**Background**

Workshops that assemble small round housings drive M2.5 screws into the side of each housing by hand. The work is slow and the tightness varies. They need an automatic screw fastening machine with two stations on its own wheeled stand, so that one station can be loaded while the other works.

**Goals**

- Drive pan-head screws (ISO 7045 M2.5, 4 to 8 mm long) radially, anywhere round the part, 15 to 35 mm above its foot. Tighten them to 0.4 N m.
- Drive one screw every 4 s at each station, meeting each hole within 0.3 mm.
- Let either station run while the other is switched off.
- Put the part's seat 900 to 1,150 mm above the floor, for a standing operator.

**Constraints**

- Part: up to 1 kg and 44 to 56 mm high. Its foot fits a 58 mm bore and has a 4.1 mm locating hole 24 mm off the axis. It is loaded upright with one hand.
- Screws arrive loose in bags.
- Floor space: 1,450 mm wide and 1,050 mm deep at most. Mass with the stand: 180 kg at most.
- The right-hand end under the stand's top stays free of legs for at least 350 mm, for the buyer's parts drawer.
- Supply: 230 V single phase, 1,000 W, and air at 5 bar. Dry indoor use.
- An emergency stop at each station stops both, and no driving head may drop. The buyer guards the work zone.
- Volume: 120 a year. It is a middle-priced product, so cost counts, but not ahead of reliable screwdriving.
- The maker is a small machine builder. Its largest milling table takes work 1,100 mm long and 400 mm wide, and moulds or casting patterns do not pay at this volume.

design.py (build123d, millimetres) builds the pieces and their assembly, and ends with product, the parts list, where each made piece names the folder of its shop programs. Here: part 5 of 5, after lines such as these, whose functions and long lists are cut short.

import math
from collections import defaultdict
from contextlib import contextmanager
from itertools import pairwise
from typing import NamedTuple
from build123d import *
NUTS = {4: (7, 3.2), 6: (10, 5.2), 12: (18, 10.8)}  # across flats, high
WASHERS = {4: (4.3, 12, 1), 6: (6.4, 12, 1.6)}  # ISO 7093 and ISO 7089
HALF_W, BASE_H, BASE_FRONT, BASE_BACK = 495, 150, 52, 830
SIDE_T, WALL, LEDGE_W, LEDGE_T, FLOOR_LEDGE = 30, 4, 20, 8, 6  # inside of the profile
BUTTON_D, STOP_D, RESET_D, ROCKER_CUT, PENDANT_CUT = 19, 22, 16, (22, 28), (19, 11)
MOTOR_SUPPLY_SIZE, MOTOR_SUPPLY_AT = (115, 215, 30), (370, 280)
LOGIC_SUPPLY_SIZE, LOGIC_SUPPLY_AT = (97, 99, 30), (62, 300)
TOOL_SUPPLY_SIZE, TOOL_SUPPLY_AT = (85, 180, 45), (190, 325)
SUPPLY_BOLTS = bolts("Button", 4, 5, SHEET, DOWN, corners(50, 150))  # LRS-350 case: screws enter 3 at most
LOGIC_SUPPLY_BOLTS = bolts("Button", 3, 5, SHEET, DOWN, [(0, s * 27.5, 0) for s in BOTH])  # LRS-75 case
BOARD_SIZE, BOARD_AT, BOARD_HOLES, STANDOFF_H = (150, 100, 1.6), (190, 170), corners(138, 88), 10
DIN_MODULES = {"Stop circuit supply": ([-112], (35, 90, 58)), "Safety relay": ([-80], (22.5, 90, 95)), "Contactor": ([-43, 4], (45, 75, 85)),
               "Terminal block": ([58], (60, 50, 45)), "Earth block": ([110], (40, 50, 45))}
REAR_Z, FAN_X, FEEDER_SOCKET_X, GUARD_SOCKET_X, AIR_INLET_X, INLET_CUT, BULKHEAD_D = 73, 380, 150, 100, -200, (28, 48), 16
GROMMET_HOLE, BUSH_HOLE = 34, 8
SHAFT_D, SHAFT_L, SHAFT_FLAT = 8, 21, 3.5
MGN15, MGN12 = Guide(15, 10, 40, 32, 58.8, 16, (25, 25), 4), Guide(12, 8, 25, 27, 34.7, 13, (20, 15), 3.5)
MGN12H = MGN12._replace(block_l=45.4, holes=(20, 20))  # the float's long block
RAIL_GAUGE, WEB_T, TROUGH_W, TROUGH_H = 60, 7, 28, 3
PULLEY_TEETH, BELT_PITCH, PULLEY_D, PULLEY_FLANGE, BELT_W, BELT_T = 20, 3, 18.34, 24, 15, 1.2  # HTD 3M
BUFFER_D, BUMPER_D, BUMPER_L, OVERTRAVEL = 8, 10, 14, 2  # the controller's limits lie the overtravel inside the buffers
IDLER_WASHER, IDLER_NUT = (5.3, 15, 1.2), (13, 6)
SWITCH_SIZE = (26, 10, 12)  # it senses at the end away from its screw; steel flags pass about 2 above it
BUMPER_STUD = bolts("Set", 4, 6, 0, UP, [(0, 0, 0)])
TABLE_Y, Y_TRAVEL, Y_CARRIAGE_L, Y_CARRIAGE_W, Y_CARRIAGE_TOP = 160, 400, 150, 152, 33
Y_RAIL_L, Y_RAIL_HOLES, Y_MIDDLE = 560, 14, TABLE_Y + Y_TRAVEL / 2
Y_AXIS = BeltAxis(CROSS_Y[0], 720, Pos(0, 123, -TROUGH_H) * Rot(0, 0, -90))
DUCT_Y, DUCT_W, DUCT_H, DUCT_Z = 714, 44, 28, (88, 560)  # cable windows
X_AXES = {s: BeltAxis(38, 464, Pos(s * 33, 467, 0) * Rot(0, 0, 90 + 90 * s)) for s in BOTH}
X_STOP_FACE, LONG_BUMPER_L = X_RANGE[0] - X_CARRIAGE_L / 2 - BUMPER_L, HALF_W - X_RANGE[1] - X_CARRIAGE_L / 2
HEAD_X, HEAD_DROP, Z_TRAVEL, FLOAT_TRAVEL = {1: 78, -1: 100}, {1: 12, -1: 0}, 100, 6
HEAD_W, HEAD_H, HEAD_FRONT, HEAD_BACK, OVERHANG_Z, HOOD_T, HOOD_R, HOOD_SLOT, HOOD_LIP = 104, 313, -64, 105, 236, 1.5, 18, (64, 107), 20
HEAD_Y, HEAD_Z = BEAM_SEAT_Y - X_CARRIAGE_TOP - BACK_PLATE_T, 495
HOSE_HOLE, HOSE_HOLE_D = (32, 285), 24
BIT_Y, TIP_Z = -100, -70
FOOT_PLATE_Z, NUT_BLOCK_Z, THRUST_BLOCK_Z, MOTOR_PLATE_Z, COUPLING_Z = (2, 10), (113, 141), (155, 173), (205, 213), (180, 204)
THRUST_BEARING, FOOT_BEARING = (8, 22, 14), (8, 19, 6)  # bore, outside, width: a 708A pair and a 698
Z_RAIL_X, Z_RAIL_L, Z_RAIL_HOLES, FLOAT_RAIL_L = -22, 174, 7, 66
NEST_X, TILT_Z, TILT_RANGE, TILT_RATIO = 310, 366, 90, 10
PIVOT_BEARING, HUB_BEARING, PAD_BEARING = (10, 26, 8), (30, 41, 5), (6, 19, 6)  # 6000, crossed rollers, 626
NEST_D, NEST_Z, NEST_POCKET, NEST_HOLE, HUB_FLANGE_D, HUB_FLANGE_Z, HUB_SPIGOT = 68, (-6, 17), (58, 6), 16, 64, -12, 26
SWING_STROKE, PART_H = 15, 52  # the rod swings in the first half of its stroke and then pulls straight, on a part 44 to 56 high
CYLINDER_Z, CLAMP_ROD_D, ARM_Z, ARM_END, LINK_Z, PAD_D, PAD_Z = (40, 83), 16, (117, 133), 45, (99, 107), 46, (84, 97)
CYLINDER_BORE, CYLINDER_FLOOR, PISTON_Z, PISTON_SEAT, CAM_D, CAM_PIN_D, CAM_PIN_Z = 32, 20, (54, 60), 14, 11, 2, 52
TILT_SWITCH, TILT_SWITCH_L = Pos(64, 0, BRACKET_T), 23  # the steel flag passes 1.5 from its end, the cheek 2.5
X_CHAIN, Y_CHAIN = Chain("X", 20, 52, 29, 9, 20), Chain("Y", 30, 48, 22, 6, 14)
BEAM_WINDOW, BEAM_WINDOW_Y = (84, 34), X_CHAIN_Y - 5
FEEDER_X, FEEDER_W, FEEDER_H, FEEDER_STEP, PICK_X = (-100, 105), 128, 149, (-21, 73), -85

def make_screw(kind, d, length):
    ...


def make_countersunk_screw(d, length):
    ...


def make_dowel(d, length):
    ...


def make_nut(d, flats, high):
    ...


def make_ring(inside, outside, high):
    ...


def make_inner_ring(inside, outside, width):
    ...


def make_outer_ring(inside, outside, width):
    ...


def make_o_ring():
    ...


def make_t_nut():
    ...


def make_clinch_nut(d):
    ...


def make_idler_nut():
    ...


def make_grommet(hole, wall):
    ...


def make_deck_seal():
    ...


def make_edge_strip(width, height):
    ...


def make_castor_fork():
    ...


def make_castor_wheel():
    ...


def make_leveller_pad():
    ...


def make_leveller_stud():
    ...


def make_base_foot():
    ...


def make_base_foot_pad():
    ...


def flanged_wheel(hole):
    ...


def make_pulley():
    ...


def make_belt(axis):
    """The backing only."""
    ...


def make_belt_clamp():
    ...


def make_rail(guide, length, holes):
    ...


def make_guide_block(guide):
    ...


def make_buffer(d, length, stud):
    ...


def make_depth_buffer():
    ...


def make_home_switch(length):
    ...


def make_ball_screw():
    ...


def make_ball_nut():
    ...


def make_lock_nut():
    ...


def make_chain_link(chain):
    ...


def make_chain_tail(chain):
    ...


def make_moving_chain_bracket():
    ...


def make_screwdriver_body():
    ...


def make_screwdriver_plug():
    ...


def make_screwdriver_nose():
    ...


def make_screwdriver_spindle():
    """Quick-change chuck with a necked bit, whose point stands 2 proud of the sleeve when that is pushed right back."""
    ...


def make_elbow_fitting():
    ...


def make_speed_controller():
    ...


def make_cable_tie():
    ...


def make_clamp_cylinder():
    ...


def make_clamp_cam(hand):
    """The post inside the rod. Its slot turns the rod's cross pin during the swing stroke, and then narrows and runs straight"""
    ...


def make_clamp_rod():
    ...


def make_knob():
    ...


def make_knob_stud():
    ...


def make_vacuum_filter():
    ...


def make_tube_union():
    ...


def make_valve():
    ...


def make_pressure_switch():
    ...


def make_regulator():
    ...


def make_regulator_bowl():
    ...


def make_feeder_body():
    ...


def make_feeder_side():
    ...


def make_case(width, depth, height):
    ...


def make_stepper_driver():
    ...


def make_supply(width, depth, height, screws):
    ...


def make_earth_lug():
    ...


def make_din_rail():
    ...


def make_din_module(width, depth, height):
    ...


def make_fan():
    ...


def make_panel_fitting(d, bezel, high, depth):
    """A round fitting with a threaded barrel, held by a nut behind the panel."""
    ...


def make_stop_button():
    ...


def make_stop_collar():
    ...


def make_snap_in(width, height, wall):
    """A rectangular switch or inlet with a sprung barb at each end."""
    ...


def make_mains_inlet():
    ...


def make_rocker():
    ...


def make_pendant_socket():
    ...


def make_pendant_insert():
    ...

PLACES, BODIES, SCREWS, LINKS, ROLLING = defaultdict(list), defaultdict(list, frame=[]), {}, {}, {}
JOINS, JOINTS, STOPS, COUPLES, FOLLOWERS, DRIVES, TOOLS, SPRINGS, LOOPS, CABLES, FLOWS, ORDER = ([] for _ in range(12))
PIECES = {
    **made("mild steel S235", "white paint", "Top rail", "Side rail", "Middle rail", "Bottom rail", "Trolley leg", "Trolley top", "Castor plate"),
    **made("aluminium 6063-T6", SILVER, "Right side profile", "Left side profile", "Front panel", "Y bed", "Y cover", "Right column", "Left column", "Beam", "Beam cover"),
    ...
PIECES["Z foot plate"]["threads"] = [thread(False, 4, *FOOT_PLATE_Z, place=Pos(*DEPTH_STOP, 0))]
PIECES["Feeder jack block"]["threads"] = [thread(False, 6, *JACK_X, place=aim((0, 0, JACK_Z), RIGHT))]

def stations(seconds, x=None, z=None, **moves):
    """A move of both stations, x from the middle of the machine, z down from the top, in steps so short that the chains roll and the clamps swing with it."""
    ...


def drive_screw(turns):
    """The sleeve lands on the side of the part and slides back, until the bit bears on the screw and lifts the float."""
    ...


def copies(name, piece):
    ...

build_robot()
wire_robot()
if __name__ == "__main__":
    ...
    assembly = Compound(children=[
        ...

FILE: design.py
        *copies("Y rail", make_rail(MGN15, Y_RAIL_L, Y_RAIL_HOLES)),  # Y rail
        *copies("MGN15H block", make_guide_block(MGN15)),  # MGN15H block
        *copies("Z rail", make_rail(MGN12, Z_RAIL_L, Z_RAIL_HOLES)),  # Z rail
        *copies("Float rail", make_rail(MGN12, FLOAT_RAIL_L, 3)),  # Float rail
        *copies("MGN12C block", make_guide_block(MGN12)),  # MGN12C block
        *copies("MGN12H block", make_guide_block(MGN12H)),  # MGN12H block
        *copies("Pulley", make_pulley()),  # Pulley
        *copies("Idler", flanged_wheel(SHAFT_D + 0.1)),  # Idler
        *copies("Idler sleeve", make_ring(5.1, SHAFT_D, BELT_W + 3 + TROUGH_H - IDLER_WASHER[2])),  # Idler sleeve
        *copies("Idler washer", make_ring(*IDLER_WASHER)),  # Idler washer
        *copies("Idler nut", make_idler_nut()),  # Idler nut
        *copies("X belt", make_belt(X_AXES[1])),  # X belt
        *copies("Y belt", make_belt(Y_AXIS)),  # Y belt
        *copies("Belt clamp", make_belt_clamp()),  # Belt clamp
        *copies("Depth buffer", make_depth_buffer()),  # Depth buffer
        *copies("End buffer", make_buffer(BUMPER_D, BUMPER_L, BUMPER_STUD)),  # End buffer
        *copies("Column buffer", make_buffer(BUMPER_D, LONG_BUMPER_L, BUMPER_STUD)),  # Column buffer
        *copies("Home switch", make_home_switch(SWITCH_SIZE[0])),  # Home switch
        *copies("Tilt home switch", make_home_switch(TILT_SWITCH_L)),  # Tilt home switch
        *copies("Ball screw", make_ball_screw()),  # Ball screw
        *copies("Ball nut", make_ball_nut()),  # Ball nut
        *copies("Bearing lock nut", make_lock_nut()),  # Bearing lock nut
        *copies("Coupling", make_ring(SHAFT_D, 20, COUPLING_Z[1] - COUPLING_Z[0])),  # Coupling
        *copies("Thrust bearing inner ring", make_inner_ring(*THRUST_BEARING)),  # Thrust bearing inner ring
        *copies("Thrust bearing outer ring", make_outer_ring(*THRUST_BEARING)),  # Thrust bearing outer ring
        *copies("Foot bearing inner ring", make_inner_ring(*FOOT_BEARING)),  # Foot bearing inner ring
        *copies("Foot bearing outer ring", make_outer_ring(*FOOT_BEARING)),  # Foot bearing outer ring
        *copies("Pivot bearing inner ring", make_inner_ring(*PIVOT_BEARING)),  # Pivot bearing inner ring
        *copies("Pivot bearing outer ring", make_outer_ring(*PIVOT_BEARING)),  # Pivot bearing outer ring
        *copies("Hub bearing inner ring", make_inner_ring(*HUB_BEARING)),  # Hub bearing inner ring
        *copies("Hub bearing outer ring", make_outer_ring(*HUB_BEARING)),  # Hub bearing outer ring
        *copies("Pad bearing inner ring", make_inner_ring(*PAD_BEARING)),  # Pad bearing inner ring
        *copies("Pad bearing outer ring", make_outer_ring(*PAD_BEARING)),  # Pad bearing outer ring
        *copies("X chain link", make_chain_link(X_CHAIN)),  # X chain link
        *copies("Y chain link", make_chain_link(Y_CHAIN)),  # Y chain link
        *copies("X chain tail", make_chain_tail(X_CHAIN)),  # X chain tail
        *copies("Y chain tail", make_chain_tail(Y_CHAIN)),  # Y chain tail
        *copies("Moving chain bracket", make_moving_chain_bracket()),  # Moving chain bracket
        *copies("Screwdriver body", make_screwdriver_body()),  # Screwdriver body
        *copies("Screwdriver plug", make_screwdriver_plug()),  # Screwdriver plug
        *copies("Screwdriver nose", make_screwdriver_nose()),  # Screwdriver nose
        *copies("Screwdriver spindle", make_screwdriver_spindle()),  # Screwdriver spindle
        *copies("O-ring", make_o_ring()),  # O-ring
        *copies("Elbow fitting", make_elbow_fitting()),  # Elbow fitting
        *copies("Speed controller", make_speed_controller()),  # Speed controller
        *copies("Cable tie", make_cable_tie()),  # Cable tie
        *copies("Clamp cylinder", make_clamp_cylinder()),  # Clamp cylinder
        *copies("Clamp piston rod", make_clamp_rod()),  # Clamp piston rod
        *copies("Clamp piston", make_ring(PISTON_SEAT, CYLINDER_BORE - 0.1, PISTON_Z[1] - PISTON_Z[0])),  # Clamp piston
        *copies("Right clamp cam", make_clamp_cam(1)),  # Right clamp cam
        *copies("Left clamp cam", make_clamp_cam(-1)),  # Left clamp cam
        *copies("Knob", make_knob()),  # Knob
        *copies("Knob stud", make_knob_stud()),  # Knob stud
        *copies("Clamp valve", make_valve()),  # Clamp valve
        *copies("Dump valve", make_valve()),  # Dump valve
        *copies("Pressure switch", make_pressure_switch()),  # Pressure switch
        *copies("Vacuum ejector", make_valve()),  # Vacuum ejector
        *copies("Vacuum filter", make_vacuum_filter()),  # Vacuum filter
        *copies("Tube union", make_tube_union()),  # Tube union
        *copies("Filter regulator", make_regulator()),  # Filter regulator
        *copies("Filter bowl", make_regulator_bowl()),  # Filter bowl
        *copies("Air bulkhead", make_panel_fitting(BULKHEAD_D, 20, 10, 24)),  # Air bulkhead
        *copies("Feeder body", make_feeder_body()),  # Feeder body
        *copies("Feeder side", make_feeder_side()),  # Feeder side
        *copies("Feeder lid", make_case(60, FEEDER_W - 8, 2)),  # Feeder lid
        *copies("Feeder sensor", make_case(9, 14, 6)),  # Feeder sensor
        *copies("Stepper driver", make_stepper_driver()),  # Stepper driver
        *copies("Motor supply", make_supply(*MOTOR_SUPPLY_SIZE, SUPPLY_BOLTS)),  # Motor supply
        *copies("Logic supply", make_supply(*LOGIC_SUPPLY_SIZE, LOGIC_SUPPLY_BOLTS)),  # Logic supply
        *copies("Screwdriver supply", make_supply(*TOOL_SUPPLY_SIZE, SUPPLY_BOLTS)),  # Screwdriver supply
        *copies("DIN rail", make_din_rail()),  # DIN rail
        *copies("Safety relay", make_din_module(*DIN_MODULES["Safety relay"][1])),  # Safety relay
        *copies("Contactor", make_din_module(*DIN_MODULES["Contactor"][1])),  # Contactor
        *copies("Terminal block", make_din_module(*DIN_MODULES["Terminal block"][1])),  # Terminal block
        *copies("Earth block", make_din_module(*DIN_MODULES["Earth block"][1])),  # Earth block
        *copies("Stop circuit supply", make_din_module(*DIN_MODULES["Stop circuit supply"][1])),  # Stop circuit supply
        *copies("Earth lug", make_earth_lug()),  # Earth lug
        *copies("Fan", make_fan()),  # Fan
        *copies("Mains inlet", make_mains_inlet()),  # Mains inlet
        *copies("Mains switch", make_snap_in(*ROCKER_CUT, WALL)),  # Mains switch
        *copies("Mains switch rocker", make_rocker()),  # Mains switch rocker
        *copies("Emergency stop button", make_stop_button()),  # Emergency stop button
        *copies("Stop collar", make_stop_collar()),  # Stop collar
        *copies("Push button", make_panel_fitting(BUTTON_D, 22, 1.6, 26)),  # Push button
        *copies("Buzzer", make_panel_fitting(BUTTON_D, 22, 1.6, 22)),  # Buzzer
        *copies("Reset button", make_panel_fitting(RESET_D, 19, 7, 22)),  # Reset button
        *copies("Feeder socket", make_panel_fitting(BULKHEAD_D, 19, 6, 18)),  # Feeder socket
        *copies("Guard socket", make_panel_fitting(BULKHEAD_D, 19, 6, 18)),  # Guard socket
        *copies("Pendant socket", make_pendant_socket()),  # Pendant socket
        *copies("Pendant socket insert", make_pendant_insert()),  # Pendant socket insert
        *copies("Panel nut M16", make_nut(16, 19, 3)),  # Panel nut M16
        *copies("Panel nut M19", make_nut(19, 22, 3)),  # Panel nut M19
        *copies("Panel nut M22", make_nut(22, 25, 3)),  # Panel nut M22
        *copies("Deck grommet", make_deck_seal()),  # Deck grommet
        *copies("Lead grommet", make_grommet(BUSH_HOLE, WEB_T)),  # Lead grommet
        *copies("Hose grommet", make_grommet(HOSE_HOLE_D, HOOD_T)),  # Hose grommet
        *copies("Duct grommet", make_edge_strip(DUCT_W, DUCT_H)),  # Duct grommet
        *copies("Beam grommet", make_edge_strip(*BEAM_WINDOW)),  # Beam grommet
        *copies("Castor fork", make_castor_fork()),  # Castor fork
        *copies("Castor wheel", make_castor_wheel()),  # Castor wheel
        *copies("Leveller stud", make_leveller_stud()),  # Leveller stud
        *copies("Leveller pad", make_leveller_pad()),  # Leveller pad
        *copies("Base foot", make_base_foot()),  # Base foot
        *copies("Base foot pad", make_base_foot_pad()),  # Base foot pad
        *copies("Weld nut M12", make_nut(12, *NUTS[12])),  # Weld nut M12
        *copies("T-nut", make_t_nut()),  # T-nut
        *copies("Standoff", make_ring(3, 4.2, STANDOFF_H)),  # Standoff
        *copies("Nut M4", make_nut(4, *NUTS[4])),  # Nut M4
        *copies("Nut M6", make_nut(6, *NUTS[6])),  # Nut M6
        *copies("Nut M12", make_nut(12, *NUTS[12])),  # Nut M12
        *copies("Clinch nut M3", make_clinch_nut(3)),  # Clinch nut M3
        *copies("Clinch nut M4", make_clinch_nut(4)),  # Clinch nut M4
        *copies("Washer M4", make_ring(*WASHERS[4])),  # Washer M4
        *copies("Washer M6", make_ring(*WASHERS[6])),  # Washer M6
        *copies("Dowel 4x12", make_dowel(4, 12)),  # Dowel 4x12
        *copies("Dowel 4x28", make_dowel(4, 28)),  # Dowel 4x28
        *copies("Dowel 6x12", make_dowel(6, 12)),  # Dowel 6x12
        *copies("Dowel 8x20", make_dowel(8, 20)),  # Dowel 8x20
        *copies("Dowel 8x24", make_dowel(8, 24)),  # Dowel 8x24
        *copies("Countersunk screw M3x8", make_countersunk_screw(3, 8)),  # Countersunk screw M3x8
        *copies("Countersunk screw M5x20", make_countersunk_screw(5, 20)),  # Countersunk screw M5x20
        *copies("Button screw M3x5", make_screw("Button", 3, 5)),  # Button screw M3x5
        *copies("Button screw M3x6", make_screw("Button", 3, 6)),  # Button screw M3x6
        *copies("Button screw M3x8", make_screw("Button", 3, 8)),  # Button screw M3x8
        *copies("Button screw M4x5", make_screw("Button", 4, 5)),  # Button screw M4x5
        *copies("Button screw M4x6", make_screw("Button", 4, 6)),  # Button screw M4x6
        *copies("Button screw M4x8", make_screw("Button", 4, 8)),  # Button screw M4x8
        *copies("Button screw M4x10", make_screw("Button", 4, 10)),  # Button screw M4x10
        *copies("Button screw M4x12", make_screw("Button", 4, 12)),  # Button screw M4x12
        *copies("Button screw M4x16", make_screw("Button", 4, 16)),  # Button screw M4x16
        *copies("Button screw M4x25", make_screw("Button", 4, 25)),  # Button screw M4x25
        *copies("Button screw M5x8", make_screw("Button", 5, 8)),  # Button screw M5x8
        *copies("Button screw M5x30", make_screw("Button", 5, 30)),  # Button screw M5x30
        *copies("Cap screw M3x6", make_screw("Cap", 3, 6)),  # Cap screw M3x6
        *copies("Cap screw M3x8", make_screw("Cap", 3, 8)),  # Cap screw M3x8

        *copies("Cap screw M3x10", make_screw("Cap", 3, 10)),  # Cap screw M3x10
        *copies("Cap screw M3x12", make_screw("Cap", 3, 12)),  # Cap screw M3x12
        *copies("Cap screw M3x30", make_screw("Cap", 3, 30)),  # Cap screw M3x30
        *copies("Cap screw M4x6", make_screw("Cap", 4, 6)),  # Cap screw M4x6
        *copies("Cap screw M4x8", make_screw("Cap", 4, 8)),  # Cap screw M4x8
        *copies("Cap screw M4x12", make_screw("Cap", 4, 12)),  # Cap screw M4x12
        *copies("Cap screw M4x16", make_screw("Cap", 4, 16)),  # Cap screw M4x16
        *copies("Cap screw M4x20", make_screw("Cap", 4, 20)),  # Cap screw M4x20
        *copies("Cap screw M4x45", make_screw("Cap", 4, 45)),  # Cap screw M4x45
        *copies("Cap screw M5x6", make_screw("Cap", 5, 6)),  # Cap screw M5x6
        *copies("Cap screw M5x10", make_screw("Cap", 5, 10)),  # Cap screw M5x10
        *copies("Cap screw M5x16", make_screw("Cap", 5, 16)),  # Cap screw M5x16
        *copies("Cap screw M5x20", make_screw("Cap", 5, 20)),  # Cap screw M5x20
        *copies("Cap screw M5x30", make_screw("Cap", 5, 30)),  # Cap screw M5x30
        *copies("Cap screw M5x45", make_screw("Cap", 5, 45)),  # Cap screw M5x45
        *copies("Cap screw M6x10", make_screw("Cap", 6, 10)),  # Cap screw M6x10
        *copies("Cap screw M6x16", make_screw("Cap", 6, 16)),  # Cap screw M6x16
        *copies("Cap screw M6x25", make_screw("Cap", 6, 25)),  # Cap screw M6x25
        *copies("Cap screw M6x30", make_screw("Cap", 6, 30)),  # Cap screw M6x30
        *copies("Set screw M3x6", make_screw("Set", 3, 6)),  # Set screw M3x6
        *copies("Set screw M3x8", make_screw("Set", 3, 8)),  # Set screw M3x8
        *copies("Set screw M4x8", make_screw("Set", 4, 8)),  # Set screw M4x8
    ])

    product = {
        "name": "Twin-station automatic screw fastening robot",
        "yearly": 120,
        "pieces": {**PIECES, **SCREWS},
        "bodies": dict(BODIES),
        "joins": JOINS,
        "joints": JOINTS,
        "stops": STOPS,
        "couples": COUPLES,
        "followers": FOLLOWERS,
        "springs": SPRINGS,
        "loops": LOOPS,  # one pin of each drag chain; it has the same stops as the others
        "drives": DRIVES,
        "tools": TOOLS,
        # 230 V 4.3 A: fused inlet with main switch > terminal block > stop circuit supply, and > each station's rocker.
        #   Each rocker > its logic supply, and > two poles of both contactors in series > its motor and screwdriver supplies.
        # Earth: inlet > lug on the floor > earth block > frame, side profiles, deck, front and rear panel, and > terminal block > the supplies' earth cores.
        #   The lids are bonded by their screws, in bare countersinks.
        # 48 V 7.3 A a station: motor supply > five drivers (5.6 A peak) > one cable each to the X, Y, Z, tilt and rotate motors (4 A, Z 3 A, with its brake cores).
        # 30 V 7 A a station: screwdriver supply > screwdriver (6.6 A at 1.6 N m); start and torque signals to the controller board.
        # 24 V 3.2 A a station: logic supply > fan and board; board > feeder, clamp valve, ejector, buzzer, home switches, buttons, pendant and guard switch;
        #   logic supply > a contact of the safety relay > dump valve and the Z driver's brake output.
        # 24 V 1.5 A, stop circuit: both mushroom buttons in series, two channels > safety relay > both contactor coils; the red buttons reset it through
        #   the contactors' mirror contacts. A stop or an open rocker cuts motors and screwdrivers, sets the Z brake and vents the clamp.
        #   Each board's stop input runs through a contactor's auxiliary contact and its pressure switch, so that nothing tilts without clamp air.
        # Air, 5 bar: filter regulator > bulkhead > ejectors > nozzles, and > dump valves > pressure switches and clamp valves > speed controllers > cylinders.
        "cables": CABLES,
        "order": ORDER,
        # The upright clamp stands higher than the raised bits: the controller lets a table under the beam only with its cradle tilted.
        "show": [*stations(0.8, x=HALF_W + PICK_X, z=OVERTRAVEL, clamp=SWING_STROKE),
                 *stations(0.3, z=20, clamp=PAD_Z[0] - NEST_Z[1] + NEST_POCKET[1] - PART_H),
                 *stations(0.6, z=OVERTRAVEL, tilt=TILT_RANGE),
                 *stations(0.9, Y=HEAD_Y + BIT_Y - TABLE_Y + 35),
                 *drive_screw(3),
                 *stations(0.5, x=HALF_W + PICK_X, rotate=180, pad=180),
                 *stations(0.3, z=20),
                 *stations(0.3, z=OVERTRAVEL),
                 *drive_screw(6),
                 *stations(0.9, Y=OVERTRAVEL),
                 *stations(0.8, x=HEAD_X[-1], tilt=0, rotate=0, pad=0),
                 *stations(0.3, clamp=SWING_STROKE),
                 *stations(0.5, clamp=0)],
        "spec": {"grams": 155000, "volts": 230, "watts": 1000, "flows": FLOWS},
    }
